We rent out handling equipment to warehouses and parcel hubs, where it gets little care and many knocks.
We need an autonomous tow tug that pulls trailers along set routes and can also be led by a person on foot.

1. Volume: 120 tugs a year.
2. Towing on level concrete: 2,000 kg of trailers, with a pull of 490 N for an hour and 1,225 N for short spells. Up to 50 kg rests on the hitch. Speed at least 4.5 km/h.
3. Our trailers have drawbar eyes 40 mm thick for a 25 mm pin, with their middle 135 mm above the floor.
4. Driving itself, the tug is at most 850 mm wide, 1,500 mm long and 2,250 mm high. It weighs at most 500 kg, for our tail lifts, and has at least 50 mm of ground clearance.
5. Uncoupled, it turns round by itself in a 2.4 m aisle.
6. It stops for a person in its path, at full speed and load, and then goes on by itself. The whole must be fit for assessment to ISO 3691-4.
7. Anyone can take it over and lead it from the front. It stops when they let go. Whatever they hold takes a 300 N pull.
8. People ahead and beside it see its warning light over loads 1.7 m high.
9. It charges from our 24 V, 50 A chargers. Charging and locking off the battery need no covers removed.
10. A dead tug can be pushed and steered clear without lifting it.
11. Customers will hit racking and door posts. The parts that take the knocks are changed with hand tools.
12. It works indoors, in dust and on damp floors.

The designer's answer:

## What the pull asks of the wheels

I plan for 420 kg. With 50 kg on the hitch and 1.5% rolling resistance, the tug spends 470 × 9.81 × 0.015 = 69 N on itself. The driven wheels must therefore push 559 N for an hour and 1,294 N briefly. On 400 mm tyres that is 112 and 259 N m. At a friction of 0.6, the peak needs 1,294 / 0.6 = 2,160 N on the driven wheels.

## A steered nose and a driven tail

The tug stands on two driven rear wheels and a close pair of steered front wheels under one spindle, 620 mm ahead. One wheel that both drives and steers at the front would be compact. But the peak pull takes 1,225 × 135 / 620 = 267 N off the front, and the hitch load takes 490 × 320 / 620 = 253 N. Those forces load the rear, so the drive belongs there.

Two separately steered front wheels, turned 45° on average, would sweep a circle of about 2.4 m, which is the whole aisle. One spindle turns 80° each way. The centre of the turn then lies 620 / tan 80° = 109 mm from the middle plane, and the nose sweeps a 2.0 m circle. Steering by two independent rear motors would turn as tightly, but a person could not lead the tug by a handle on the steered wheels.

Four 6 V, 220 Ah lead batteries are centred just ahead of the rear axle. I estimate 290 kg on the rear wheels, or 1,700 N of grip. Without the batteries' 116 kg, about 1,270 N would be left at peak pull with no load on the hitch, against 1,270 N needed, so a light pack would leave little margin without ballast. The front needs weight too, so the nose floor and the bulkhead are 15 mm plate.

## Traction and a safe stop

A bought transaxle gives 42:1 and a differential. Its 1 kW motor delivers 3.4 × 42 × 0.9 = 129 N m, rated at 125, against 112 needed. The peak is 290 against 259. At 66 rpm the tug runs at 5.0 km/h.

The spring brake holds 8 × 42 = 336 N m, or 1,680 N at the tyres. The trailer's push lightens the rear wheels while braking, which leaves about 1,400 N of grip. From 1.38 m/s, 2,420 kg then needs 1.38² × 2,420 / (2 × 1,400) = 1.65 m. Half a second of delay adds 0.7 m, so the scanner's 3 m field covers the stop on a dry floor.

## Turning the front wheels

The front carries about 1,270 N. If both wheels skidded instead of rolling, turning them would take 1,270 × 0.6 × 0.085 = 65 N m. The drive gives 60 N m continuously and 100 at peak, through a 50:1 gearbox and a 4:1 chain. The chain sees 100 / 0.0668 = 1,500 N.

A tooth clutch opens for hand steering. Springs keep it engaged, so a lost supply leaves the wheels coupled to the geared motor. A dead tug would then roll but not steer, so a lever on the clutch, within reach once the hood is off, also opens it by hand and stays where it is put. Its switch keeps the tug from driving itself until the clutch is closed again. The clutch has its own bearing, which takes the chain's pull off the gearbox shaft.

Two opposed 30207 taper bearings carry the S355 spindle. A side force of 762 N at the floor bends its 34 mm waist with 253 N m, or 66 MPa, which leaves room for knocks.

## A box that can be hit

The chassis is welded mainly from laser-cut S235, most of it 6 mm. Deck, side plates, apron, bulkhead and nose floor close a box round the steering head. A 10 mm bumper stands ahead of the wheels and two 10 mm side guards stand outside them; all three bolt on with M12. Two 8 mm spring pins a side fix the bumper's position, so the scanner in its slot keeps its aim. The hitch plate is bolted on as well. Its jaws stand 50 mm apart for the 40 mm eye.

## A handle that brakes when released

The tiller hinges on a column fixed to the spindle. Lowered, a 1,000 N gas spring acts on a 29 mm lever: 29 N m against roughly 23 for a 6 kg tiller, an estimate to be tested. Letting go centres the throttle, and the tiller then rises. When the tug is led by hand, a cam and a safety sensor allow driving only between 12° and 70°. The spring is damped to 20 mm/s, so from 70° the tiller takes about 1.7 s to reach the upper brake zone. That keeps the handle from striking people, but if only the throttle slowed the tug until then, it could run down whoever led it. So the throttle is also the hold-to-run switch: two contacts in its sensor open when its spring centres it, and the safety controller applies the brake at once. Only the reversing switch at the tiller's end can then still move the tug, away from the person.

From 5.0 km/h a tug with full trailers would still take 1.65 m to brake, so in hand mode the safety controller limits it to 0.4 m/s, or 1.4 km/h. Braking then takes 0.4² × 2,420 / (2 × 1,400) = 0.14 m and half a second of delay 0.20 m, together 0.34 m. If damp halves the grip to 700 N, braking takes 0.28 m and the whole stop 0.48 m. That is about as far as I expect people to walk ahead of the bumper, so it is to be tested, and the speed limit lowered if the tug reaches them.

A 300 N pull at hand height puts about 185 MPa into the spindle's tip, at the column's cross bolts. The tip is S355, so that is little more than half its yield. Pulled at its bend, a grip's 20 × 2 mm tube takes 300 × 0.204 = 61 N m, or 132 MPa of its 235.

## Seeing and being seen

A hoop of 30 × 2 mm S355 tube stands behind the hood. It carries the control box, camera, aerial and beacon. With 15 kg on each leg at box height, 1 g bends the tube by 147 × 0.887 = 130 N m, or 113 MPa; 3 g gives 339 MPa of a yield of 355, too close on an estimated mass: the mast must be weighed and its shocks measured, or the tube thickened. Sockets 120 mm tall take the leg, which is welded only at its lower end, away from the highest bending.

## Power and cables

One hour at full pull takes up to 52 A for traction, 5 for steering and 6.5 for control: 64 Ah of the rated 220. An aluminium plate ahead of the batteries carries controllers, contactors and fuses, so it can be wired and tested on the bench. The charging socket and a lockable isolator sit in the rear plate.

The tiller's cables run down the hollow column and hang in two loops that take up the steering. A conduit follows one mast leg, and the camera, aerial and beacon leads run inside the hoop.

## Making 120 a year

This volume suits laser cutting, folding and welding, with no shaped tooling. Thin covers are DC01 sheet. Seats that must line up are finished after welding: the head tube is bored and the axle seats are drilled in the chassis. Hubs, spindle and hitch pin are turned. The throttle knobs are printed in PA12. Transaxle, steering gearmotor, clutch, wheels, bearings, batteries and electronics are bought, except for one output board of our own that switches lamps, horn and beacon.

## Assembly and service

The coated chassis takes the fork from below, then the chain drive, transaxle, wheels, bumper, guards and hitch. Cowl, column and tiller follow, then the power panel, the mast with its box, the batteries and the hood. The hood lifts off by two hand pulls, and a magnetic switch stops the tug when it does. The control box opens with a quarter turn.

## Check against the brief

- **Volume:** the processes suit it; hours per tug and suppliers' capacity are still to be worked out.
- **Towing:** met on paper on dry floors, at 125 and 290 N m and, driving itself, 5.0 km/h. Led, it makes only 1.4 km/h, a miss unless the buyer exempts leading from the 4.5; the mass and its distribution are estimates.
- **Trailer eye:** met, with 10 mm of play in the jaws.
- **Size:** met, at 767 × 1,346 × 2,015 mm over bolt heads and beacon.
- **Mass:** met, at an estimated 420 kg.
- **Ground clearance:** met, with 58 mm under bumper and guards. The front wheels cannot climb a square step of 50 mm, though: that takes 1,270 × 87 / 50 = 2,200 N, more than the drive gives.
- **Aisle:** met, with a 2.0 m circle.
- **Stopping for people:** missed in part, as flanks and tail are not watched. Ahead, 2.3 m calculated at a friction of 0.6; to be tested with a full trailer, and on damp floors, where the speed may have to come down. If damp halves the grip to 700 N, braking alone takes 3.3 m, so the tug needs a scanner with a longer field, sized from the grip measured there. The tug goes on by itself 2 s after the field clears. It isn't fit for assessment to ISO 3691-4 until the missing scanners are in.
- **Hand mode:** anyone can take over by turning the tiller's key to hand, so the key must stay in. The tug stops within 0.34 m of release, calculated with full trailers on a dry floor, and within 0.48 m if damp halves the grip; to be tested on both. 300 N is met on paper, with the welds to be tested.
- **Warning light:** met; the lens starts at 1,890 mm.
- **Charging and lock-off:** met, from outside the rear plate, with a 24 V, 50 A socket.
- **Dead tug:** met on paper. A knob on one side releases the brake, so it rolls at 62 N plus the gears' drag, still to be measured, and the lever on the clutch frees the steering. Even if both front wheels skid, turning them takes 65 / 0.5 = 130 N at the lowered tiller's handles, 0.5 m from the spindle.
- **Knocks:** missed at the tail, where the welded deck reaches 32 mm further back than the guards, which must be lengthened. Elsewhere met; guards and hitch unbolt, and the bumper follows the guards once its pins are driven out. The handles are changed with the whole tiller.
- **Dust and damp:** to be tested. Halved grip misses the peak pull: even with 50 kg on the hitch, the rear wheels' 3,855 N × 0.3 = 1,160 N, against 1,294. The tyres must then grip better.

Three limits need explaining. The single scanner does not watch flanks or tail, so the tug drives itself only forward, and at 0.3 m/s in tight turns. Even then it could crush someone against racking, so further scanners must watch the flanks and tail. At peak pull more than about 55° off straight, the front wheels have no grip to spare, so the controller must cut the pull there. The beacon has a shield at its back, so people behind do not see it; the assessment must settle whether the shield can stay.

The model that follows still lacks the better scanner cover, which protects people and so holds up its release. The field ahead has to be sized from the grip measured on damp floors. The further scanners need places safe from knocks, fields that leave out the coupled trailers, and more inputs on the safety controller. The guards are still to be lengthened too, and tyres chosen for their grip on damp floors.

design.py (build123d, millimetres) builds the pieces and their assembly, and ends with product, the parts list, where each made piece names the folder of its shop programs. Its other words: bodies: what moves as one, the first standing still; joins: how the copies of a body hold; joints: a tree, each at 0 in the pose drawn; after: joints that move first; holds_by: the pair that keeps a setting, or hand, or load; stops: copies that meet at the end of a range; loops: pins that close a linkage; couples: gears, screws, belts and cables; followers: pushed along until they touch; rolls: how it runs on the floor; cables: drawn only; order: each copy with the way it comes from, and how far; show: about six seconds of the product at work; comes_out: pulls right out; along: threaded on before the wire is fixed; bends: pressed aside as the other moves; in_place: wound, tied or threaded where it sits; carries: the load of its use; yearly: how many are made in a year; spec: the ratings, loads, sizes and flows of such a product; drives: what moves each axis; tools: tool points with their payload; unit: two parts of one bought reducer or screw. Part 1 of 5:

FILE: design.py
"""Autonomous tow tug: three-point chassis, tiller, sensor mast. The nose points to -y; y = 0 is the front panel."""
import math

from build123d import *


# ---- Axes
STEER_Y, STEER_RANGE = 80, 80
AXLE_Y, AXLE_Z, WHEEL_X = 700, 200, 295
FRONT_Z, FRONT_X = 100, 85
TILLER_Z, TILLER_RANGE = 855, 80
MAST_Y, MAST_X = 960, 300
HITCH_Y, HITCH_Z = 1020, 135  # low and near the axle, so a pull leaves the front wheels their grip

# ---- Stock, and the inside radius that the brake leaves in each thickness
BOX_T, SKIN, SHEET, PLATE, THICK, HEAVY, SLAB = 1.5, 2, 3, 6, 8, 10, 15
BEND_R = {BOX_T: 2, SKIN: 2.5, SHEET: 3.5, PLATE: 8, THICK: 10, HEAVY: 13}
CLEAR = {3: 3.4, 4: 4.5, 5: 5.5, 6: 6.6, 8: 9, 10: 11, 12: 13.5}  # ISO 273 clearance holes
PITCH = {3: 0.5, 4: 0.7, 5: 0.8, 6: 1, 8: 1.25, 10: 1.5, 12: 1.75, 16: 2, 20: 2.5}
BUTTON_HOLE = 22.3  # IEC 60947-5-1 panel hole
WELD_NUT_HOLE, WELD_NUT_H = 14.9, 10  # DIN 929, M12

# ---- Chassis
HALF, DECK_Z, DECK_END = 325, 440, 1007
DECK_BAY = (220, 995)  # between the mast's feet the deck ends short of the hitch pin
UNDER_Z = DECK_Z - PLATE
HULL_X, HULL_Y, HULL_Z, REAR_Y = 225, 250, 60, 955
APRON_Y, NOSE_Z, TONGUE_X, TONGUE_Z = 5, 360, 70, 310
POST_Y, POST_Z, POST_TOP_X, POST_LOW_X, POST_TOP_Y, POST_LOW_Y = -15, 170, 230, 270, 205, 160
POST_HOLE = (270, 380)
SEAT_Z, SEAT_T, SEAT_X, SEAT_W, SEAT_L = 242, SLAB, 200, 70, 156  # the axle's seats
SEAT_BOLT_X, SEAT_BOLT_Y, PEG_HOLE, AXLE_SLOT = 188, 55, 16.5, 126  # the slot also passes the encoders' lugs
STOP_PLATE_X, STOP_PLATE_Y = 86, STEER_Y - 2  # its back edge stops the fork at 83 degrees
GROMMET, GROMMET_BORE = 40, 32
OUTLET_X, OUTLET_Z, OUTLET_D, OUTLET_DEEP, OUTLET_PITCH, OUTLET_STUD = 60, 370, 52, 50, 56, 12  # battery isolator and charging socket in the rear plate
DECK_GROMMETS = [(-185, 300), (115, 300), (185, 300), (-275, 105), (275, 105), (185, 928), (-125, 300), (-OUTLET_X - OUTLET_STUD, 835)]
ENCODER_WAY = (810, AXLE_Z)
HORN_Y, HORN_Z, HORN_PITCH = 385, 285, 90

# ---- Bumper and side guards
BUMPER_Z, BUMPER_H, BUMPER_Y, KNEE, BUMPER_APEX = 58, 110, -38, (140, -205), -322
BUMPER_X, BUMPER_END = HALF - PLATE, 128
BUMPER_LINE = [(-BUMPER_X, BUMPER_END), (-BUMPER_X, BUMPER_Y), (-KNEE[0], KNEE[1]), KNEE, (BUMPER_X, BUMPER_Y), (BUMPER_X, BUMPER_END)]
BUMPER_PINS, BUMPER_PIN_D, POST_TAB_Z = [(20, 112), (110, 112)], 8, 95  # they keep the scanner's aim, also while the guards are off
BROW_Z, LIP_Z = BUMPER_Z + BUMPER_H - HEAVY, 72
SCANNER_Y, SCANNER_PITCH, SCANNER_PLUG_Z = -243, 44, 135
SCANNER_Z = BROW_Z - 2  # two screws pull it up against two set screws, which level it
LAMP_X, LAMP_Y, LAMP_Z, LAMP_W, LAMP_H, SHELF_Z = 140, -130, 215, 115, 55, 152
LAMP_BOLTS = [(-11, 0), (11, 0)]
GUARD_X, GUARD_H, GUARD_TAB_H = 372, 117, 154
GUARD_END_Y = REAR_Y + 2 * HEAVY
GUARD_LINE = [(HALF + HEAVY, 2), (HALF + HEAVY, 120), (GUARD_X, 380), (GUARD_X, 895), (292, GUARD_END_Y), (160, GUARD_END_Y)]
CORNER_BOLT_Y, LOW_BOLT_Z, HIGH_BOLT_Z = (27, 65), 148, 190
SPACER_AT, SPACER_D, SPACER_L = (450, 135), 30, GUARD_X - HEAVY - HULL_X
SPACER_THREAD, PILLAR_THREAD = (12, 28), (10, 22)  # size and depth
TAIL_BOLT_X, TAIL_BOLT_Z = 190, (88, 145)

# ---- Body
BODY_H, COWL_L, HOOD_Y, HOOD_FOOT_Y, HOOD_TOP_Y = 310, 160, 162, 900, 820
TOP_Z = DECK_Z + BODY_H
HOOD_RIM, HOOD_TAB, HOOD_PIN_X, HOOD_PIN_Y, HOOD_PIN_D = 14, (24, 50), 307, (240, 850), 12
HOOD_LEAN = math.degrees(math.atan2(HOOD_FOOT_Y - HOOD_TOP_Y, BODY_H))
COWL_PIN_X, RIB_H, RIB_Y = 100, 25, (144, 176)  # a rib under the cowl's top and one under the hood's
LOOP_X, LOOP_DROP, LOOP_TIE_X, LOOP_TIE_HOLE = 55, 95, 85, 6  # the tiller's cables hang in two loops from ties on the cowl's rib
LOOP_CABLES, LOOP_TIE_Z = (6, 4), TOP_Z - SKIN - RIB_H + 4  # the cable on the rib's front and the one on its back, and their height
INTERLOCK, INTERLOCK_X, INTERLOCK_PITCH = (36, 20, 13), 150, 22
PULL_Y, PULL_Z, PULL_L, PULL_H = 555, 662, 84, 30  # over the hood's centre of mass
PILLAR_X, PILLAR_Y, PILLAR_D, PILLAR_L = 265, 35, 20, BODY_H - SKIN
PILLAR_SINK = 13  # the bolt's unthreaded neck is longer than the cowl is thick
STOP_X, STOP_Y, COLUMN_HOLE = 270, 115, 48

# ---- Steering head, with 30207 taper roller bearings (ISO 355) and 50 x 72 x 8 seals (DIN 3760)
HEAD_D, HEAD_NECK, HEAD_BORE, HEAD_Z, HEAD_L, HEAD_SEAT = 90, 86, 60, 300, 190, 29
TAPER_BORE, TAPER_D, TAPER_T, SEAL_BORE, SEAL_T = 35, 72, 18.25, 50, 8
CUP_SEAT = TAPER_D - 0.03  # N7, bored after welding
LOW_CUP_Z, TOP_CUP_Z = HEAD_Z + HEAD_SEAT, HEAD_Z + HEAD_L - HEAD_SEAT
BRIDGE_Z, BRIDGE_X, BRIDGE_W, BRIDGE_DROP, FORK_BOLT_X = 264, 150, 90, 42, 62
FOOT_Z = BRIDGE_Z + THICK
STOP_PIN_R, STOP_PIN_D, STOP_PIN_L = 70, 20, 52
LEG_D, LEG_WALL, LEG_Z = 70, 5, 72
STUB_D, STUB_JOURNAL, STUB_END = 25, 19.97, 146
FRONT_W, FRONT_HUB = 65, 70
STUB_SHOULDER, STUB_RELIEF = FRONT_X - FRONT_HUB / 2, (13, 118, 122)  # diameter, from, to
SPIGOT_D, SPINDLE_TOP, SPINDLE_TIP_D = 34.8, 615, 29.97
HUB_Z, SPROCKET_Z, NUT_Z, RING_Z = TOP_CUP_Z + TAPER_T, 504, 514, 528
SPINDLE_KEY_Z, SPROCKET_BORE, SPROCKET_BOLT_R = 495, 54, 37
SPINDLE_KEYWAY, SPROCKET_KEY_REACH = (10, 22, 5), TAPER_BORE / 2 + 3.3  # DIN 6885: width, length, depth
SPINDLE_CONE, SPINDLE_RELIEF = LOW_CUP_Z - TAPER_T - BRIDGE_Z, (32.6, NUT_Z - 5 - BRIDGE_Z, NUT_Z - 1 - BRIDGE_Z)  # from its lower end
SPINDLE_WAIST = [(TAPER_BORE + 0.02, SPINDLE_CONE + 19), (34, SPINDLE_CONE + 21), (34, TOP_CUP_Z - 2 - BRIDGE_Z), (TAPER_BORE - 0.02, TOP_CUP_Z - BRIDGE_Z)]  # the upper cone slides
CROSS_HOLE, WINDOW = 8.1, (50, 18)
COLUMN_D, COLUMN_BORE, COLUMN_Z, CROSS_BOLT_Z, WINDOW_Z = 40, 28, 550, (578, 602), 680
READER_R, READER_PITCH, BRACKET_X, BRACKET_BOLTS = 49, 28, 95, [(118, -12), (118, 12)]

# ---- Steering chain, ISO 606 06B-1
LINK, ROLLER, CHAIN_W, TOOTH_T, BIG_TEETH, SMALL_TEETH, LINKS = 9.525, 6.35, 13.5, 5.3, 44, 11, 80
BIG_R, SMALL_R = (LINK / 2 / math.sin(math.pi / n) for n in (BIG_TEETH, SMALL_TEETH))
CHAIN_SPAN = 245
for _ in range(5):  # the distance at which the chain closes
    CHAIN_LEAN = math.asin((BIG_R - SMALL_R) / CHAIN_SPAN)
    CHAIN_SPAN = (LINKS - (BIG_TEETH + SMALL_TEETH) / 2 - (BIG_TEETH - SMALL_TEETH) * CHAIN_LEAN / math.pi) * LINK / 2 / math.cos(CHAIN_LEAN)
SERVO_Y, SERVO_Z, SERVO_RATIO = STEER_Y + CHAIN_SPAN, DECK_Z + PLATE, 50
SERVO_BOLT_R, SERVO_PLATE_BOLTS, CLUTCH_BOLT_X = 26, (104, 84), 48
SERVO_PILOT = 36  # H7: one bore centres the gearbox from below and the clutch from above

# ---- Transaxle, about the middle of the axle
COUNTER_AT, MOTOR_AT, FIRST_RATIO, FINAL_RATIO = (-95, 24), (-140, 80), 7, 6
CASE_X, TUBE_END, RING_X, HUB_X, DIFF_X = (-160, -50), 232, 236, 256, -115
MOTOR_END, MOTOR_D, MOTOR_STUD_X, CASE_WALL, PAD_T = 150, 124, (0, 45), 18, 14
LEVER_X, LEVER_LEAN, LEVER_R, RELEASE_TRAVEL, RELEASE_STUD = MOTOR_END + 33, 35, 116, 14, 40  # the brake's hand release, and the screw that pushes it
RELEASE_GAP = 3  # the screw stands clear of the lever, so the brake closes fully
RELEASE_TURN = round(360 * RELEASE_TRAVEL / PITCH[12])
CROWN_X, COUNTER_X, KEY_X, SHAFT_TIP = (-134, -112), (-90, -72), 279, 331
TYRE_D, TYRE_W, BEAD_D, RIM_W, RIM_DISC, STUD_R = 400, 110, 202, 76, 4, 50
HUB_KEYWAY = (8, 15.8)  # DIN 6885: width, and reach from the axis
STUD_RELIEF = (12.5, 4)
HUB_FACE, HUB_FLANGE, HUB_L, HUB_PILOT = WHEEL_X - RIM_DISC / 2 - HUB_X, 12, 46, 60

# ---- Tiller, about its hinge
ARM_W, ARM_DEEP, CHEEK_R, WALL_Z, KINK_Z, LEAN, HEAD_H = 96, 60, 70, 78, 513, 20, 190
ARM_IN = ARM_W / 2 - SHEET
THROTTLE_Y, THROTTLE_H, BELLY_Y, KEY_H = 8, 162, -9, 55
GAUGE_Z, HORN_BUTTON, SWITCH_DEEP = 400, (-20, 134), 45
CLEVIS_Z, EAR_X, PIN_D = -55, 33.5, 15.95
BAR_AT, BAR_D, BUFFER_X, PARK_AT, PARK_SIZE, PARK_PITCH = (40, -31), 12, -8, (17, 42), (26, 14, 16), 16
DRIVE_ZONE = (12, 70)  # the tiller's angles between its upper and its lower brake zone
ZONE_LEAD = 11  # degrees: the rim of the sensor's face meets the lobe so much earlier than its axis does
CAM_X, CAM_BORE, CAM_HUB, CAM_LOBE, CAM_ARM = -32, 16, 16, 25, 8
ZONE_X, ZONE_SIZE = -26, (26, 14, -CLEVIS_Z - CAM_LOBE - 2)  # the sensor under the cam
STRUT_LOW, STRUT_TOP, STRUT_EYE, STRUT_PIN_D = (-28, -20), (17, 215), 10, 10
STRUT_SPACER_D, STRUT_SPACER_WALL, SHORT_SPACER_L, LONG_SPACER_L = 14, 1.5, EAR_X - STRUT_EYE / 2 - 0.5, ARM_IN - STRUT_EYE / 2 - 0.5
PIN_THREAD, BAR_THREAD, SHAFT_THREAD = (8, 20), (6, 16), (4, 14)  # size and depth
COVER_LUG_Z, COVER_LUG_H, COVER_SCREW_X = (130, 300, 470), 100, 24
GRIP_D, GRIP_WALL, GRIP_X, GRIP_R, GRIP_BEND, GRIP_TOP_L = 20, 2, 196, 56, 163, 120
KNOB_D, KNOB_X, KNOB_L, SHAFT_D, SHAFT_END, SHAFT_FLAT = 50, 49.6, 25, 9.95, 66.8, 4
THROTTLE_SCREW_Y = 15

# ---- Mast and control box
MAST_D, MAST_WALL, MAST_TOP, MAST_R = 30, 2, 1842, 90
HOOP_Z = DECK_Z + THICK + 3
HOOP_H = MAST_TOP - HOOP_Z
MAST_FOOT, MAST_FOOT_X, MAST_BOLT_PITCH = (84, 94), 283, (60, 70)
MAST_SOCKET_D, MAST_SOCKET_L = 40, 120
CROSSBAR_D, CROSSBAR_Z, STRAP_Z, STRAP_H = 22, 1657, 1298, 30
CAMERA_L, CAMERA_Z, CAMERA_H, CAMERA_DEEP, CAMERA_BOLT_Z = 404, 1800, 46, 70, 11
MAST_WAY_D, MAST_IN_X, MAST_FRONT_X, MAST_OUT_Z = 14, 120, 70, 1590
BEACON_Z, BEACON_Y, BEACON_D, BEACON_BOLT, AERIAL_Y = MAST_TOP + MAST_D / 2 + SHEET, 972, 65, (22, 14), 850
BEACON_BASE, BEACON_LENS, BEACON_CAP, BEACON_THREAD_L = 30, 115, 10, 15
BOX_W, BOX_H, BOX_Z, BOX_DEEP, DOOR_DEEP, DOOR_GAP = 400, 360, 1455, 124, 22, 4
BOX_BACK_Y = MAST_Y - PLATE / 2
BOX_MOUTH_Y = BOX_BACK_Y - BOX_DEEP
DOOR_Y, SEAM_Y = BOX_MOUTH_Y - DOOR_GAP - DOOR_DEEP, BOX_MOUTH_Y - DOOR_GAP / 2
BOX_BOLTS = [(x, z) for x in (-165, 165) for z in (STRAP_Z - BOX_Z, 153)]
GASKET_T, GASKET_W, BACKPLATE_T = 6, 7, 4
BOX_RIM, LOCK_Z, HINGE_X, HINGE_HOLES, KNUCKLE, LEAF_T = 14, 148, 120, (11, 15), 12, 3
BOX_SIDE_BUTTON, BOX_SIDE_VENTS, BOX_PORT_Y, CONDUIT_X, WHIP_X = (868, 1420), (1480, 1535), 905, 150, -120
CONDUIT_D, CONDUIT_OFF, CONDUIT_TIE_Z, ELBOW_DROP, ELBOW_L, ELBOW_R = 14, 22.5, (660, 870, 1080), 30, 36, 25
STANDOFFS, BACKPLATE_Y = [(x, z) for x in (-165, 165) for z in (-105, 100)], BOX_BACK_Y - 10 - BACKPLATE_T
RAIL_Z, RAIL_HOLES, RAIL_H = -65, 290, 7.5  # EN 60715 rail, 35 x 7.5
BOX_UNITS = {  # as the panel's units below
    "computer": ((-55, 80), (156, 100, 48), [(x, z) for x in (-86, 86) for z in (-40, 40)], [(-60, -30), (-20, -30), (20, -30), (60, -30), (60, 30)]),
    "radio": ((95, 105), (68, 50, 28), [(-42, 0), (42, 0)], [(-18, 0), (18, 0), (0, -14)]),
    "inertial": ((95, 40), (36, 40, 22), [(-25, 0), (25, 0)], [(0, 0)]),
}
RAIL_UNITS = {
    "receiver": ((-88, RAIL_Z), (70, 90, 40), [], [(-20, 30), (20, -30), (-20, -30)]),
    "switch": ((-15, RAIL_Z), (44, 100, 52), [], [(0, z) for z in range(36, -37, -24)]),
    "terminals": ((70, RAIL_Z), (90, 56, 36), [], [(x, z) for z in (14, -14) for x in range(-30, 31, 20)]),
}

# ---- Batteries (BCI size GC2) and power panel
CELL, CELL_PLAY, TRAY_Y = (264, 183, 250), 0.5, 618  # the largest case that the standard allows, so every make fits
CELL_X, CELL_Y = (CELL[0] + CELL_PLAY) / 2, [TRAY_Y + side * (CELL[1] + CELL_PLAY) / 2 for side in (-1, 1)]
POLE_X, POLE_D, POLE_H, LUG_H, POLE_FUSE_L = 95, 22, 27, 20, 44
CELL_TOP = DECK_Z + SKIN + CELL[2]
TIE_X, TIE_L, CLAMP_TUBE, CLAMP_END = 280, 310, (40, 20, 4), 292  # the tube's width, height and corner
PANEL_Y, PANEL_W, PANEL_Z = 402, 580, (450, 705)
PANEL_LUG_X, PANEL_BOLT_Z = 245, (490, 610)
CONTACTOR = (50, 56, 64), [(0, -36), (0, 36)], [(14, 16), (-14, 16), (0, -16)]
PANEL_UNITS = {  # middle on the panel (x, z), size of the body, fixing holes and terminals about its middle
    "drive": ((-205, 610), (118, 168, 56), [(x, z) for x in (-66, 66) for z in (-77, 77)], [(-40, 62), (10, 62), (-40, -62), (0, -62), (40, 10), (40, -40)]),
    "main": ((-48, 655), *CONTACTOR),
    "second": ((-103, 655), *CONTACTOR),
    "fuse": ((-95, 488), (80, 56, 30), [(-48, 0), (48, 0)], [(-23, 16), (0, 16), (23, 16), (23, -14), (0, -14)]),
    "minus": ((10, 652), (36, 70, 20), [(0, -41), (0, 41)], [(-9, 25), (9, 8), (9, -25), (-9, -8)]),
    "safety": ((-42, 562), (150, 60, 58), [(-82, 0), (82, 0)], [(x, z) for z in (15, -15) for x in range(-60, 61, 20)]),
    "servo": ((110, 662), (92, 70, 32), [(-53, 0), (53, 0)], [(-30, 16), (0, -16), (30, 0), (-30, -16), (0, 16)]),
    "converter": ((235, 630), (90, 100, 42), [(0, -58), (0, 58)], [(-20, 10), (20, -30), (20, 38), (-20, -30)]),
    "junction": ((180, 495), (168, 60, 40), [(-92, 0), (92, 0)], [(x, z) for z in (14, -14) for x in range(-66, 67, 22)]),
}
BOARD_AT, BOARD_SIZE, BOARD_R, BOARD_T, BOARD_HOLES, BOARD_LIFT = (110, 572), (120, 80), 3, 1.6, (110, 70), 10
BOARD_PLUGS = {"J1": (40, -30), "J2": (-36, 30), "J3": (-12, 30), "J4": (12, 30), "J5": (36, 30)}
FLANGE_T, SOCKET_D, SOCKET_H = 4, 12, 8  # the fixing flange and the terminals of each bought unit

# ---- Hitch
HITCH_T, HITCH_PLATE, HITCH_BOLTS, JAW_GAP, JAW_R, HITCH_PIN_D = 12, (160, 130), (120, 94), 50, 35, 25
HITCH_PIN_L, CLIP_DOWN, CLIP_HOLE = 98, 77, 4.5

UP, DOWN = (Align.CENTER, Align.CENTER, Align.MIN), (Align.CENTER, Align.CENTER, Align.MAX)
RIGHT, LEFT, BACK, FRONT, ABOVE, BELOW = (1, 0, 0), (-1, 0, 0), (0, 1, 0), (0, -1, 0), (0, 0, 1), (0, 0, -1)
SIDES = (-1, 1)
CUT = Mode.SUBTRACT


def at(x, y, z, way=ABOVE, along=None):
    """A place whose z axis points that way, and whose x axis lies along the other."""
    return Location(Plane((x, y, z), x_dir=along or (BACK if abs(Vector(way).X) > 0.9 else RIGHT), z_dir=way))


def grid(x_pitch, y_pitch):
    return [(i * x_pitch / 2, k * y_pitch / 2) for i in SIDES for k in SIDES]


def polar(radius, angle):
    return radius * math.cos(math.radians(angle)), radius * math.sin(math.radians(angle))


def outline(*corners):
    """A sketch through corners (x, y), or (x, y, radius) where they are rounded."""
    with BuildSketch() as sketch:
        Polygon(*[corner[:2] for corner in corners], align=None)
        for corner in corners:
            if len(corner) == 3:
                fillet(sketch.vertices().sort_by_distance((*corner[:2], 0))[0], corner[2])
    return sketch.sketch


def mirrored(*corners):
    """The same, for a shape that is symmetric about x = 0; the corners are those of its right half."""
    return outline(*corners, *[(-corner[0], *corner[1:]) for corner in reversed(corners) if corner[0]])


def inside(line, t):
    """The line that runs t to the left of this one."""
    points = [Vector(p) for p in line]
    lefts = [(b - a).normalized().rotate(Axis.Z, 90) for a, b in zip(points, points[1:])]
    moved = [p + (a + b) * t / (1 + a.dot(b)) for p, a, b in zip(points, [lefts[0], *lefts], [*lefts, lefts[-1]])]
    return [(p.X, p.Y) for p in moved]


def folded(line, t):
    """The section of sheet that is folded along a line, with its thickness to the left."""
    other, r = inside(line, t), BEND_R[t]
    turns_left = [(Vector(b) - Vector(a)).cross(Vector(c) - Vector(b)).Z > 0 for a, b, c in zip(line, line[1:], line[2:])]
    near = [(*p, r + t if left else r) for p, left in zip(line[1:], turns_left)]
    far = [(*p, r if left else r + t) for p, left in zip(other[1:], turns_left)]
    return outline(line[0], *near, line[-1], other[-1], *reversed(far), other[0])


def pan(wide, long, high, t, ends=SIDES):
    """Sheet on z = 0 with walls folded up at both sides and at the given ends; the corners are closed for welding."""
    bend, x, y = BEND_R[t] + t, wide / 2, long / 2
    start = -y + bend * (-1 in ends)
    with BuildPart() as sheet:
        extrude(Plane.XZ.offset(-start) * folded([(-x, high), (-x, 0), (x, 0), (x, high)], t), y - bend - start, dir=BACK)
        with Locations((t / 2 - x, 0, bend), (x - t / 2, 0, bend)):
            Box(t, long, high - bend, align=UP)
        extrude(Plane.YZ * folded([(-y, high)] * (-1 in ends) + [(-y, 0), (y, 0), (y, high)], t), x - bend, both=True)
        with Locations(*[(0, end * (y - t / 2), bend) for end in ends]):
            Box(wide - 2 * t - 0.4, t, high - bend, align=UP)
    return sheet.part


def hexagon(flats, z=0):
    with BuildSketch(Plane.XY.offset(z)) as sketch:
        RegularPolygon(flats / 2, 6, major_radius=False)
    return sketch.sketch


def half_section(*points):
    """Half the section of a round piece, from points (diameter, z)."""
    return Plane.XZ * outline(*[(d / 2, *rest) for d, *rest in points])


def holes(places, d):
    """Round holes in the sketch that is being drawn."""
    with Locations(*places):
        Circle(d / 2, mode=CUT)


def bores(places, d, length):
    """Round holes in the part that is being built, each reaching half the length to both sides of its place."""
    with Locations(*places):
        Cylinder(d / 2, length, mode=CUT)


def tapped_bar(d, length, thread, deep):
    """A bar on z = 0 with a blind tapped hole in each end."""
    with BuildPart() as bar:
        Cylinder(d / 2, length, align=UP)
        chamfer(bar.edges().filter_by(GeomType.CIRCLE), 0.5)
        core, drilled = (thread - PITCH[thread]) / 2, deep + 3 * PITCH[thread]
        with Locations(at(0, 0, 0), at(0, 0, length, BELOW)):
            Cylinder(thread / 2, deep, align=UP, mode=CUT)
            Cylinder(core, drilled, align=UP, mode=CUT)
    return bar.part


def sleeve(d, bore, length):
    with BuildPart() as tube:
        Cylinder(d / 2, length, align=UP)
        Cylinder(bore / 2, length, align=UP, mode=CUT)
    return tube.part


TILLER = Pos(0, STEER_Y, TILLER_Z)
LEANING = Location((0, 0, KINK_Z), (LEAN, 0, 0))
HEAD = TILLER * LEANING


def on_head(y, high):
    """A point of the leaning head, as (y, z) about the hinge."""
    point = (LEANING * Pos(0, y, high)).position
    return point.Y, point.Z


KINK_RISE = ARM_DEEP / 2 * math.tan(math.radians(LEAN / 2))
FRONT_KINK, BACK_KINK = (-ARM_DEEP / 2, KINK_Z - KINK_RISE), (ARM_DEEP / 2, KINK_Z + KINK_RISE)
COVER_LUGS = [*[at(0, ARM_DEEP / 2 - SKIN, z, FRONT) for z in COVER_LUG_Z], LEANING * at(0, ARM_DEEP / 2 - SKIN, COVER_LUG_H, FRONT)]
MAST_BOLTS = [(side * MAST_FOOT_X + x, MAST_Y + y) for side in SIDES for x, y in grid(*MAST_BOLT_PITCH)]
SERVO_BOLTS = [(x, SERVO_Y + y) for x, y in grid(*SERVO_PLATE_BOLTS)]
HOOD_PINS = [(side * HOOD_PIN_X, y) for side in SIDES for y in HOOD_PIN_Y]
COWL_PINS = [(side * COWL_PIN_X, SKIN + HOOD_PIN_D / 2 + 0.5) for side in SIDES]  # back the front panel's lower edge
PANEL_HOLES = [(x + u, z + v) for (x, z), _, pattern, _ in PANEL_UNITS.values() for u, v in pattern]
BOARD_POSTS = [(BOARD_AT[0] + x, BOARD_AT[1] + z) for x, z in grid(*BOARD_HOLES)]
PANEL_BOLTS = [(side * PANEL_LUG_X, z) for side in SIDES for z in PANEL_BOLT_Z]
BOX_UNIT_HOLES = [(x + u, z + v) for (x, z), _, pattern, _ in BOX_UNITS.values() for u, v in pattern]
RAIL_SCREWS = [(side * RAIL_HOLES / 2, RAIL_Z) for side in SIDES]
HINGE_SCREW_X = [side * HINGE_X + k * HINGE_HOLES[1] for side in SIDES for k in SIDES]
BEACON_BOLTS = [(side * BEACON_BOLT[0], y) for y in (BEACON_Y + BEACON_BOLT[1], AERIAL_Y) for side in SIDES]
OUTLET_SCREWS = [(side * OUTLET_X + x, OUTLET_Z + z) for side in SIDES for x, z in grid(OUTLET_PITCH, OUTLET_PITCH)]
RELEASE_AT = tuple(Vector(AXLE_Y, AXLE_Z) + Vector(MOTOR_AT) + Vector(polar(LEVER_R, 90 + LEVER_LEAN)))[:2]
ZONE_SCREWS = [(ZONE_X, side * PARK_PITCH / 2) for side in SIDES]


# ======== Chassis weldment
def make_deck():
    with BuildPart() as deck:
        with BuildSketch():
            add(mirrored((POST_TOP_X - 10, 0, 5), (POST_TOP_X, POST_Y, 5), (HALF, POST_Y, BEND_R[PLATE] + PLATE), (HALF, DECK_END, 8),
                         (DECK_BAY[0] + 12, DECK_END, 8), (*DECK_BAY, 8)))
            holes([(0, STEER_Y)], HEAD_NECK + 0.4)
            with Locations((0, SERVO_Y)):
                SlotOverall(80, 68, rotation=90, mode=CUT)  # the steering motor hangs through
            holes(DECK_GROMMETS, GROMMET)
            holes([(side * PILLAR_X, PILLAR_Y) for side in SIDES], CLEAR[10])
            holes([*MAST_BOLTS, *[(side * TIE_X, TRAY_Y) for side in SIDES]], CLEAR[8])
            holes(HOOD_PINS + COWL_PINS, 8.2)
            holes([*SERVO_BOLTS, *[(x, STEER_Y + y) for x, y in BRACKET_BOLTS]], 6)  # M6
        extrude(amount=PLATE)
    return deck.part


def make_side_plate():  # left and right are cut alike
    slot, seat, seat_top = AXLE_SLOT / 2, SEAT_L / 2 + 0.2, SEAT_Z + SEAT_T
    with BuildPart() as plate:
        with BuildSketch(Plane.YZ):
            add(outline((APRON_Y + PLATE, NOSE_Z), (HULL_Y, NOSE_Z), (HULL_Y, HULL_Z), (AXLE_Y - slot, HULL_Z, 12), (AXLE_Y - slot, SEAT_Z - 0.3), (AXLE_Y - seat, SEAT_Z - 0.3),
                        (AXLE_Y - seat, seat_top), (AXLE_Y + seat, seat_top), (AXLE_Y + seat, SEAT_Z - 0.3), (AXLE_Y + slot, SEAT_Z - 0.3), (AXLE_Y + slot, HULL_Z, 12),
                        (REAR_Y, HULL_Z), (REAR_Y, UNDER_Z), (APRON_Y + PLATE, UNDER_Z)))
            holes([SPACER_AT], CLEAR[12])
            holes([(HORN_Y, HORN_Z + k * HORN_PITCH / 2) for k in SIDES], CLEAR[8])
            holes([ENCODER_WAY], GROMMET)
            holes([RELEASE_AT], WELD_NUT_HOLE)  # the brake's release screw
        extrude(amount=PLATE)
    return plate.part


def make_bulkhead():
    with BuildPart() as plate:
        with BuildSketch(Plane.XZ):
            Rectangle(2 * (HULL_X - PLATE), UNDER_Z - HULL_Z, align=(Align.CENTER, Align.MIN))
            holes([(side * 150, NOSE_Z + 40 - HULL_Z) for side in SIDES], 20)  # vents the nose box
        extrude(amount=SLAB)
    return plate.part


def make_nose_floor():
    x = HULL_X - PLATE
    with BuildPart() as plate:
        with BuildSketch():
            add(mirrored((x, APRON_Y + PLATE), (x, HULL_Y)))
            holes([(0, STEER_Y)], HEAD_D + 0.4)
        extrude(amount=SLAB)
    return plate.part


def make_apron():
    with BuildPart() as plate:
        with BuildSketch(Plane.XZ):
            add(mirrored((TONGUE_X, 0, 6), (TONGUE_X, NOSE_Z - TONGUE_Z, 6), (HULL_X, NOSE_Z - TONGUE_Z), (HULL_X, UNDER_Z - TONGUE_Z)))
        extrude(amount=PLATE)
    return plate.part


def make_rear_plate():  # its wings carry the mast's feet
    with BuildPart() as plate:
        with BuildSketch(Plane.XZ):
            add(mirrored((HULL_X + PLATE, HULL_Z, 5), (HULL_X + PLATE, 300, 30), (HALF, UNDER_Z - 25, 10), (HALF, UNDER_Z)))
            holes([(x, HITCH_Z + z) for x, z in grid(*HITCH_BOLTS)], CLEAR[12])
            holes([(side * TAIL_BOLT_X, z) for side in SIDES for z in TAIL_BOLT_Z], CLEAR[12])
            holes([(side * OUTLET_X, OUTLET_Z) for side in SIDES], OUTLET_D + 1)
            holes(OUTLET_SCREWS, 5)  # M5
        extrude(amount=HEAVY)
    return plate.part


def make_axle_seat():
    with BuildPart() as seat:
        with BuildSketch():
            RectangleRounded(SEAT_W, SEAT_L, 4)
            holes([(SEAT_BOLT_X - SEAT_X, k * SEAT_BOLT_Y) for k in SIDES], 12)  # M12
            holes([(SEAT_BOLT_X - SEAT_X, 0)], PEG_HOLE)  # takes the axle's locating peg
        extrude(amount=SEAT_T)
    return seat.part


def corner_post():
    with BuildPart() as post:
        extrude(Plane.XY.offset(POST_Z) * folded([(POST_TOP_X, POST_Y), (HALF, POST_Y), (HALF, POST_TOP_Y)], PLATE), UNDER_Z - POST_Z)
        with BuildSketch(Plane.XZ):  # the front flange tapers
            add(outline((POST_TOP_X, UNDER_Z), (POST_TOP_X, POST_Z), (POST_LOW_X, POST_Z)))
            with Locations(POST_HOLE):
                Circle(7)
        extrude(amount=-POST_Y, mode=CUT)
        with BuildSketch(Plane.YZ.offset(HALF - PLATE)):
            add(outline((POST_TOP_Y, UNDER_Z), (POST_LOW_Y, POST_Z), (POST_TOP_Y, POST_Z)))
        extrude(amount=PLATE, mode=CUT)
        with BuildSketch(Plane.YZ.offset(HALF - PLATE)):  # the tab that the bumper is bolted to
            add(outline((5, POST_Z), (5, POST_TAB_Z, 5), (BUMPER_END, POST_TAB_Z, 10), (POST_LOW_Y, POST_Z)))
        extrude(amount=PLATE)
        bores([at(HALF, y, z, RIGHT) for y in CORNER_BOLT_Y for z in (LOW_BOLT_Z, HIGH_BOLT_Z)], CLEAR[12], 3 * PLATE)
        bores([at(HALF, y, z, RIGHT) for y, z in BUMPER_PINS], BUMPER_PIN_D, 3 * PLATE)
    return post.part


def make_right_post():
    return corner_post()


def make_left_post():
    return mirror(corner_post(), Plane.YZ)


def make_head_tube(seat=CUP_SEAT):  # its shoulder bears on the deck's underside and sets the sprocket's height
    mouth, shoulder = CUP_SEAT + 2, UNDER_Z - HEAD_Z
    lead_in = (mouth - seat) / 2
    with BuildPart() as tube:
        revolve(half_section((mouth, 0), (HEAD_D - 2, 0), (HEAD_D, 1), (HEAD_D, shoulder), (HEAD_NECK, shoulder), (HEAD_NECK, HEAD_L - 1), (HEAD_NECK - 2, HEAD_L), (mouth, HEAD_L),
                             (seat, HEAD_L - lead_in), (seat, HEAD_L - HEAD_SEAT), (HEAD_BORE, HEAD_L - HEAD_SEAT), (HEAD_BORE, HEAD_SEAT), (seat, HEAD_SEAT), (seat, lead_in)))
    return tube.part


def make_stop_plate():  # lies between the apron's tongue and the head tube
    with BuildPart() as plate:
        with BuildSketch():
            add(mirrored((TONGUE_X - 10, APRON_Y + PLATE), (STOP_PLATE_X, STOP_PLATE_Y - 25, 10), (STOP_PLATE_X, STOP_PLATE_Y, 3)))
            holes([(0, STEER_Y)], HEAD_D + 0.4)
        extrude(amount=HEAVY)
    return plate.part


def make_panel_lug():
    with BuildPart() as lug:
        with BuildSketch(Plane.XZ):
            add(mirrored((40, 0), (20, PANEL_BOLT_Z[1] - DECK_Z + 20, 10)))
            holes([(0, z - DECK_Z) for z in PANEL_BOLT_Z], CLEAR[8])
        extrude(amount=PLATE)
    return lug.part


def make_hood_pin():  # welded from below and dressed flush
    with BuildPart() as pin:
        revolve(half_section((0, -PLATE), (3, -PLATE), (8, 2.5 - PLATE), (8, 0), (HOOD_PIN_D, 0), (HOOD_PIN_D, 14), (6, 22), (0, 22)))
    return pin.part


def make_battery_tray():
    wide, long = (2 * (size + SKIN) + 3 * CELL_PLAY for size in CELL[:2])
    with BuildPart() as tray:
        add(pan(wide, long, 30, SKIN))
        with BuildSketch():
            with GridLocations(2 * CELL_X, CELL_Y[1] - CELL_Y[0], 2, 2):
                RectangleRounded(180, 100, 15)  # the tray is welded to the deck round these windows
        extrude(amount=SKIN, mode=CUT)
    return tray.part


def make_battery_clamp():  # a tube, so no cut edge lies under the links that cross it
    wide, high, corner = CLAMP_TUBE
    with BuildPart() as clamp:
        with BuildSketch(Plane.YZ):
            RectangleRounded(wide, high, corner)
            RectangleRounded(wide - 2 * SKIN, high - 2 * SKIN, corner - SKIN, mode=CUT)
        extrude(amount=CLAMP_END, both=True)
        bores([(side * TIE_X, 0) for side in SIDES], CLEAR[8], 2 * high)
    return clamp.part


# ======== Bumper, guards and hitch
def make_bumper_bar():
    with BuildPart() as bar:
        extrude(folded(BUMPER_LINE, HEAVY), BUMPER_H)
        bores([at(0, y, LOW_BOLT_Z - BUMPER_Z, RIGHT) for y in CORNER_BOLT_Y], CLEAR[12], 2 * HALF)
        bores([at(0, y, z - BUMPER_Z, RIGHT) for y, z in BUMPER_PINS], BUMPER_PIN_D, 2 * HALF)
        bores([at(0, KNEE[1], SCANNER_PLUG_Z - BUMPER_Z, BACK)], 24, 3 * HEAVY)  # the scanner's plug
    return bar.part


def make_bumper_nose():
    with BuildPart() as nose:
        with BuildSketch():
            add(mirrored((0, BUMPER_APEX - KNEE[1], 110), (KNEE[0] - 4, -8, 4), (KNEE[0] - 4, 0)))
            holes([(side * SCANNER_PITCH / 2, SCANNER_Y - KNEE[1]) for side in SIDES], CLEAR[5])
            holes([(0, SCANNER_Y - KNEE[1] + k * SCANNER_PITCH / 2) for k in SIDES], 5)  # M5
        extrude(amount=HEAVY)
    return nose.part


def make_lamp_shelf():
    knee, corner = inside(BUMPER_LINE, HEAVY)[3:5]
    rear = LAMP_Y + 30
    end = knee[0] + (corner[0] - knee[0]) * (rear - 10 - knee[1]) / (corner[1] - knee[1])
    with BuildPart() as shelf:
        with BuildSketch():
            add(mirrored((*knee, BEND_R[HEAVY] + 1), (end, rear - 10), (end, rear, 4)))
            holes([(side * LAMP_X + x, LAMP_Y + y) for side in SIDES for x, y in LAMP_BOLTS], CLEAR[6])
        extrude(amount=PLATE)
    return shelf.part


def side_guard():
    with BuildPart() as guard:
        extrude(folded(GUARD_LINE, HEAVY), GUARD_H)
        with BuildSketch(Plane.YZ.offset(HALF)):  # the tab for the upper bolts
            add(outline((GUARD_LINE[0][1], GUARD_H), (105, GUARD_H), (85, GUARD_TAB_H, 10), (GUARD_LINE[0][1], GUARD_TAB_H, 10)))
        extrude(amount=HEAVY)
        bores([at(HALF, y, z - BUMPER_Z, RIGHT) for y in CORNER_BOLT_Y for z in (LOW_BOLT_Z, HIGH_BOLT_Z)], CLEAR[12], 3 * HEAVY)
        bores([at(GUARD_X, SPACER_AT[0], SPACER_AT[1] - BUMPER_Z, RIGHT)], CLEAR[12], 3 * HEAVY)
        bores([at(TAIL_BOLT_X, GUARD_END_Y, z - BUMPER_Z, BACK) for z in TAIL_BOLT_Z], CLEAR[12], 3 * HEAVY)
    return guard.part


def make_right_guard():
    return side_guard()


def make_left_guard():
    return mirror(side_guard(), Plane.YZ)


def make_guard_spacer():
    return tapped_bar(SPACER_D, SPACER_L, *SPACER_THREAD)


def make_hitch_plate():
    with BuildPart() as plate:
        with BuildSketch():
            RectangleRounded(*HITCH_PLATE, 12)
            holes(grid(*HITCH_BOLTS), CLEAR[12])
        extrude(amount=HITCH_T)
    return plate.part


def make_hitch_jaw():
    with BuildPart() as jaw:
        with BuildSketch():
            Circle(JAW_R)
            Rectangle(2 * JAW_R, HITCH_Y - REAR_Y - HEAVY - HITCH_T, align=(Align.CENTER, Align.MAX))
            holes([(0, 0)], HITCH_PIN_D + 1)
        extrude(amount=HITCH_T)
    return jaw.part


def make_hitch_pin():
    with BuildPart() as pin:
        revolve(half_section((0, -HITCH_PIN_L), (17, -HITCH_PIN_L), (HITCH_PIN_D, 8 - HITCH_PIN_L), (HITCH_PIN_D, 0), (38, 0), (38, 16), (34, 18), (0, 18)))
        bores([at(0, 0, -CLIP_DOWN, RIGHT)], CLIP_HOLE, 2 * HITCH_PIN_D)
    return pin.part


# ======== Body
def make_cowl():
    """Its front panel lies on z = 0, its top at +y."""
    with BuildPart() as cowl:
        add(pan(2 * HALF, BODY_H, COWL_L, SKIN, ends=(1,)))
        for x, y, d in ((0, STEER_Y, COLUMN_HOLE), *[(side * STOP_X, STOP_Y, BUTTON_HOLE) for side in SIDES], *[(side * PILLAR_X, PILLAR_Y, CLEAR[10]) for side in SIDES]):
            bores([at(x, BODY_H / 2, y, BACK)], d, 3 * SKIN)
    return cowl.part


def make_cowl_pillar():
    with BuildPart() as pillar:
        add(tapped_bar(PILLAR_D, PILLAR_L, *PILLAR_THREAD))
        with Locations(at(0, 0, 0), at(0, 0, PILLAR_L, BELOW)):
            Cone(PILLAR_SINK / 2, 0, PILLAR_SINK / 2, align=UP, mode=CUT)
    return pillar.part


def make_hood():
    bend, edge = BEND_R[SKIN] + SKIN, HOOD_PIN_X - HOOD_TAB[0]
    with BuildPart() as hood:
        section = folded([(edge, 0), (HALF, 0), (HALF, BODY_H), (-HALF, BODY_H), (-HALF, 0), (-edge, 0)], SKIN)
        extrude(Plane.XZ.offset(-HOOD_Y) * section, HOOD_FOOT_Y - HOOD_Y, dir=BACK)
        with BuildSketch():  # between its pins the rim is cut back, to pass the batteries' clamp freely
            Rectangle(2 * (HALF - HOOD_RIM), HOOD_FOOT_Y, align=(Align.CENTER, Align.MIN))
            with Locations(*HOOD_PINS):
                RectangleRounded(*HOOD_TAB, 6, mode=CUT)
        extrude(amount=SKIN, mode=CUT)
        with BuildSketch(Plane.YZ):
            add(outline((HOOD_FOOT_Y, bend), (HOOD_FOOT_Y, BODY_H), (HOOD_TOP_Y, BODY_H), (HOOD_TOP_Y, BODY_H - bend)))  # the back slopes
            with Locations((PULL_Y, PULL_Z - DECK_Z)):
                RectangleRounded(PULL_L + 0.4, PULL_H + 0.4, 4)
        extrude(amount=HALF, both=True, mode=CUT)
        bores(HOOD_PINS, HOOD_PIN_D + 1, 3 * SKIN)
    return hood.part


def make_edge_rib():
    with BuildPart() as rib:
        with BuildSketch():
            RectangleRounded(2 * (HALF - SKIN) - 0.2, RIB_H, 3)
            holes([(INTERLOCK_X + side * INTERLOCK_PITCH / 2, 0) for side in SIDES], 3)  # M3
            holes([(side * LOOP_TIE_X, 0) for side in SIDES], LOOP_TIE_HOLE)
        extrude(amount=SHEET)
    return rib.part


def make_hood_back():
    high = (BODY_H - 2 * SKIN - 1.2) / math.cos(math.radians(HOOD_LEAN))
    with BuildPart() as back:
        with BuildSketch():
            RectangleRounded(2 * (HALF - SKIN) - 0.2, high, 3)
            with GridLocations(160, 18, 3, 4):
                SlotOverall(120, 6, mode=CUT)  # vents the batteries
        extrude(amount=SKIN)
    return back.part


# ======== Steering
def make_spindle():  # z = 0 is its lower end
    collar, ring, top = THICK + HEAVY, RING_Z - BRIDGE_Z, SPINDLE_TOP - BRIDGE_Z
    pressed, sliding, (root, start, end), (wide, length, deep) = SPINDLE_WAIST[0][0], SPINDLE_WAIST[-1][0], SPINDLE_RELIEF, SPINDLE_KEYWAY
    with BuildPart() as spindle:
        revolve(half_section((0, 0), (SPIGOT_D - 2, 0), (SPIGOT_D, 1), (SPIGOT_D, collar), (SEAL_BORE, collar), (SEAL_BORE, SPINDLE_CONE - 1), (SEAL_BORE - 2, SPINDLE_CONE), (pressed, SPINDLE_CONE),
                             *SPINDLE_WAIST, (sliding, start), (root, start), (root, end), (sliding, end), (sliding, ring - 1), (33, ring), (SPINDLE_TIP_D, ring),
                             (SPINDLE_TIP_D, top - 1), (28, top), (0, top)))  # M35 x 1.5 above the relief
        with BuildSketch(Plane.YZ.offset(TAPER_BORE / 2 - deep)):
            with Locations((0, SPINDLE_KEY_Z - BRIDGE_Z)):
                SlotOverall(length, wide, rotation=90)
        extrude(amount=deep, mode=CUT)
        bores([at(0, 0, z - BRIDGE_Z, BACK) for z in CROSS_BOLT_Z], 8, COLUMN_D)  # M8
    return spindle.part


def make_spindle_foot():
    with BuildPart() as foot:
        with BuildSketch():
            add(mirrored((FORK_BOLT_X + 22, -38, 15), (FORK_BOLT_X + 22, 30, 15), (20, STOP_PIN_R + 20, 12)))
            holes([(0, 0)], SPIGOT_D + 0.4)
            holes([(0, STOP_PIN_R)], STOP_PIN_D + 0.3)
            holes([(side * FORK_BOLT_X, 0) for side in SIDES], CLEAR[12])
        extrude(amount=HEAVY)
    return foot.part


def make_stop_pin():
    with BuildPart() as pin:
        Cylinder(STOP_PIN_D / 2, STOP_PIN_L, align=UP)
    return pin.part


def make_fork_bridge():
    with BuildPart() as bridge:
        extrude(Plane.XZ * folded([(BRIDGE_X, -BRIDGE_DROP), (BRIDGE_X, THICK), (-BRIDGE_X, THICK), (-BRIDGE_X, -BRIDGE_DROP)], THICK), BRIDGE_W / 2, both=True)
        bores([(0, 0)], SPIGOT_D + 0.4, 3 * THICK)
        bores([(side * FORK_BOLT_X, 0) for side in SIDES], WELD_NUT_HOLE, 3 * THICK)
    return bridge.part


def make_fork_leg():
    with BuildPart() as leg:
        add(sleeve(LEG_D, LEG_D - 2 * LEG_WALL, BRIDGE_Z - LEG_Z))
        bores([at(0, 0, FRONT_Z - LEG_Z, RIGHT)], STUB_D, 2 * LEG_D)
    return leg.part


def make_front_axle():  # with M16 at its ends
    root, start, end = STUB_RELIEF
    half = [(STUB_D, STUB_SHOULDER), (STUB_JOURNAL, STUB_SHOULDER), (STUB_JOURNAL, start - 1), (18, start), (root, start), (root, end), (16, end), (16, STUB_END - 1.5), (root, STUB_END), (0, STUB_END)]
    with BuildPart() as axle:
        revolve(half_section(*[(d, -z) for d, z in reversed(half)], *half))
    return axle.part


def make_sprocket_hub():
    face, top, bore = SPROCKET_Z - HUB_Z, NUT_Z - HUB_Z, TAPER_BORE + 0.05
    with BuildPart() as hub:
        revolve(half_section((TAPER_BORE + 1, 0), (SEAL_BORE - 2, 0), (SEAL_BORE, 2), (SEAL_BORE, face - HEAVY), (88, face - HEAVY), (88, face), (SPROCKET_BORE - 0.05, face),
                             (SPROCKET_BORE - 0.05, top - 1), (SPROCKET_BORE - 2, top), (TAPER_BORE + 1, top), (bore, top - 0.5), (bore, 0.5)))
        Box(SPROCKET_KEY_REACH, SPINDLE_KEYWAY[0], top, align=(Align.MIN, Align.CENTER, Align.MIN), mode=CUT)
        with PolarLocations(SPROCKET_BOLT_R, 4, 45):
            Cylinder(3, face, align=UP, mode=CUT)  # M6
    return hub.part


def make_motor_plate(pilot=SERVO_PILOT):
    with BuildPart() as plate:
        with BuildSketch():
            RectangleRounded(SERVO_PLATE_BOLTS[0] + 28, SERVO_PLATE_BOLTS[1] + 36, 8)
            holes([(0, 0)], pilot)
            holes([polar(SERVO_BOLT_R, 45 + 90 * k) for k in range(4)], CLEAR[5])
            holes([(side * CLUTCH_BOLT_X, 0) for side in SIDES], 5)  # M5
            with Locations(*grid(*SERVO_PLATE_BOLTS)):
                SlotCenterToCenter(10, CLEAR[6], rotation=90, mode=CUT)  # tensions the chain
        extrude(amount=PLATE)
    return plate.part


def make_encoder_bracket():
    top = RING_Z - DECK_Z
    with BuildPart() as bracket:
        extrude(Plane.XZ * folded([(BRACKET_X + 36, SHEET), (BRACKET_X + SHEET, SHEET), (BRACKET_X + SHEET, top), (36, top)], SHEET), 23, both=True)
        bores(BRACKET_BOLTS, CLEAR[6], 3 * SHEET)
        bores([(READER_R, k * READER_PITCH / 2, top) for k in SIDES], 3, 3 * SHEET)  # M3
    return bracket.part


def make_column():
    length, socket = TILLER_Z + CLEVIS_Z - COLUMN_Z, SPINDLE_TOP - COLUMN_Z
    with BuildPart() as column:
        revolve(half_section((32, 0), (COLUMN_D - 2, 0), (COLUMN_D, 1), (COLUMN_D, length), (COLUMN_BORE, length), (COLUMN_BORE, socket), (30, socket), (30, 1)))
        bores([at(0, COLUMN_D / 2, z - COLUMN_Z, BACK) for z in CROSS_BOLT_Z], CROSS_HOLE, COLUMN_D)
        with BuildSketch(Plane.XZ):
            with Locations((0, WINDOW_Z - COLUMN_Z)):
                SlotOverall(*WINDOW, rotation=90)  # the tiller's cables leave here
        extrude(amount=-COLUMN_D, mode=CUT)
    return column.part


def make_wheel_hub():
    back = HUB_FACE - HUB_FLANGE
    with BuildPart() as hub:
        revolve(half_section((26, 0), (48, 0), (50, 1), (50, back), (128, back), (128, HUB_FACE), (HUB_PILOT, HUB_FACE), (HUB_PILOT, HUB_L - 1), (HUB_PILOT - 2, HUB_L),
                             (26, HUB_L), (25, HUB_L - 0.5), (25, 0.5)))
        Box(HUB_KEYWAY[1], HUB_KEYWAY[0], HUB_L, align=(Align.MIN, Align.CENTER, Align.MIN), mode=CUT)
        with PolarLocations(STUD_R, 4, 45):
            Cylinder(6, HUB_FACE, align=UP, mode=CUT)  # M12 on a 100 circle
            Cylinder(STUD_RELIEF[0] / 2, back + STUD_RELIEF[1], align=UP, mode=CUT)
    return hub.part

# ======== Tiller
def make_clevis_base():
    with BuildPart() as base:
        with BuildSketch():
            add(mirrored((EAR_X + HEAVY, -34, 2), (EAR_X + HEAVY, 55, 8)))
            holes([(0, 0)], COLUMN_D + 0.3)
            holes([(BUFFER_X, BAR_AT[0])], 6)  # M6
            holes([(PARK_AT[0] + side * PARK_PITCH / 2, PARK_AT[1]) for side in SIDES] + ZONE_SCREWS, 3)  # M3
        extrude(amount=THICK)
    return base.part


def make_clevis_ear():
    reach = math.hypot(*BAR_AT)
    horn = math.degrees(math.atan2(BAR_AT[1], BAR_AT[0]) + math.asin(BAR_D / 2 / reach)) + TILLER_RANGE  # the stop bar lands here
    ledge = BAR_AT[1] - BAR_D / 2  # and here when the tiller is upright
    with BuildPart() as ear:
        with BuildSketch(Plane.YZ):
            add(outline((-32, CLEVIS_Z), (52, CLEVIS_Z), (52, ledge, 3), (28, ledge, 3), (*polar(41, horn), 5), (*polar(60, horn), 3), (12, 58, 12), (-28, 34, 30), (-48, -20, 25)))
            holes([(0, 0)], 18)
            holes([STRUT_LOW], STRUT_PIN_D - 0.03)
        extrude(amount=HEAVY)
    return ear.part


def make_zone_cam():
    (y, z), (first, last), jaw = BAR_AT, [-90 - angle + side * ZONE_LEAD for side, angle in zip(SIDES, DRIVE_ZONE)], BAR_D / 2 + 5
    with BuildPart() as cam:
        with BuildSketch(Plane.YZ):
            Circle(CAM_LOBE)
            Polygon((0, 0), polar(2 * CAM_LOBE, last), polar(2 * CAM_LOBE, first), align=None, mode=Mode.INTERSECT)
            Circle(CAM_HUB)
            SlotCenterPoint((y / 2, z / 2), BAR_AT, 2 * CAM_ARM)
            with Locations((y - 2, z)):
                RectangleRounded(2 * jaw, 2 * jaw, 3)
            with Locations((y + jaw, z)):
                SlotCenterToCenter(2 * jaw, BAR_D + 0.3, mode=CUT)
            holes([(0, 0)], CAM_BORE)
        extrude(amount=HEAVY)
        bores([(HEAVY / 2, 0, CAM_HUB)], 5, 2 * CAM_HUB)  # M5
    return cam.part


def tiller_side():
    with BuildSketch() as side:
        Circle(CHEEK_R)
        add(outline((-ARM_DEEP / 2, 0), (ARM_DEEP / 2, 0), (*BACK_KINK, 4.5), (*on_head(ARM_DEEP / 2, HEAD_H), 2), (*on_head(-ARM_DEEP / 2, HEAD_H), 4.5), (*FRONT_KINK, 2.5)))
        holes([(0, 0)], 8.2)
        holes([BAR_AT, STRUT_TOP], 6.2)
        holes([on_head(0, 0)], GRIP_D + 0.3)
        holes([on_head(THROTTLE_Y, THROTTLE_H)], 12)
    return side.sketch


def make_left_tiller_side():
    with BuildPart() as side:
        extrude(Plane.YZ * tiller_side(), SHEET)
    return side.part


def make_right_tiller_side():
    with BuildPart() as side:
        with BuildSketch(Plane.YZ):
            add(tiller_side())
            holes([on_head(0, KEY_H)], BUTTON_HOLE)
            holes([on_head(THROTTLE_Y + k * THROTTLE_SCREW_Y, THROTTLE_H) for k in SIDES], CLEAR[4])
        extrude(amount=SHEET)
    return side.part


def make_tiller_front():
    line = [on_head(ARM_DEEP / 2, HEAD_H), on_head(-ARM_DEEP / 2, HEAD_H), FRONT_KINK, (-ARM_DEEP / 2, WALL_Z)]
    with BuildPart() as front:
        extrude(Plane.YZ * folded(line, SKIN), ARM_IN, both=True)
        bores([LEANING * Pos(0, BELLY_Y, HEAD_H)], BUTTON_HOLE, 3 * SKIN)
    return front.part


def make_tiller_back():
    with BuildPart() as back:
        extrude(Plane.YZ * folded([(ARM_DEEP / 2, WALL_Z), BACK_KINK, on_head(ARM_DEEP / 2, HEAD_H - SKIN - 0.5)], SKIN), ARM_IN - 0.5, both=True)
        bores([lug * Pos(side * COVER_SCREW_X, 0) for lug in COVER_LUGS for side in SIDES], CLEAR[5], 3 * SKIN)
        bores([at(0, ARM_DEEP / 2, GAUGE_Z, BACK), LEANING * at(HORN_BUTTON[0], ARM_DEEP / 2, HORN_BUTTON[1], BACK)], BUTTON_HOLE, 3 * SKIN)
    return back.part


def make_cover_lug():
    with BuildPart() as lug:
        with BuildSketch():
            Rectangle(2 * ARM_IN, 18)
            holes([(side * COVER_SCREW_X, 0) for side in SIDES], 5)  # M5
        extrude(amount=PLATE)
    return lug.part


GRIP_TURN = Vector(GRIP_X, 0, GRIP_R) + Vector(0, 0, -GRIP_R).rotate(Axis.Y, -GRIP_BEND)
GRIP_WAY = Vector(RIGHT).rotate(Axis.Y, -GRIP_BEND)
GRIP_END = GRIP_TURN + GRIP_WAY * GRIP_TOP_L


def make_grip():
    with BuildPart() as grip:
        with BuildLine() as path:
            Line((0, 0, 0), (GRIP_X, 0, 0))
            TangentArc((GRIP_X, 0, 0), GRIP_TURN, tangent=RIGHT)
            Line(GRIP_TURN, GRIP_END)
        with BuildSketch(Plane.YZ):
            Circle(GRIP_D / 2)
            Circle(GRIP_D / 2 - GRIP_WALL, mode=CUT)
        sweep(path=path.wire())
    return grip.part


def make_hinge_pin():
    return tapped_bar(PIN_D, 2 * ARM_IN, *PIN_THREAD)


def make_stop_bar():
    return tapped_bar(BAR_D, 2 * ARM_IN, *BAR_THREAD)
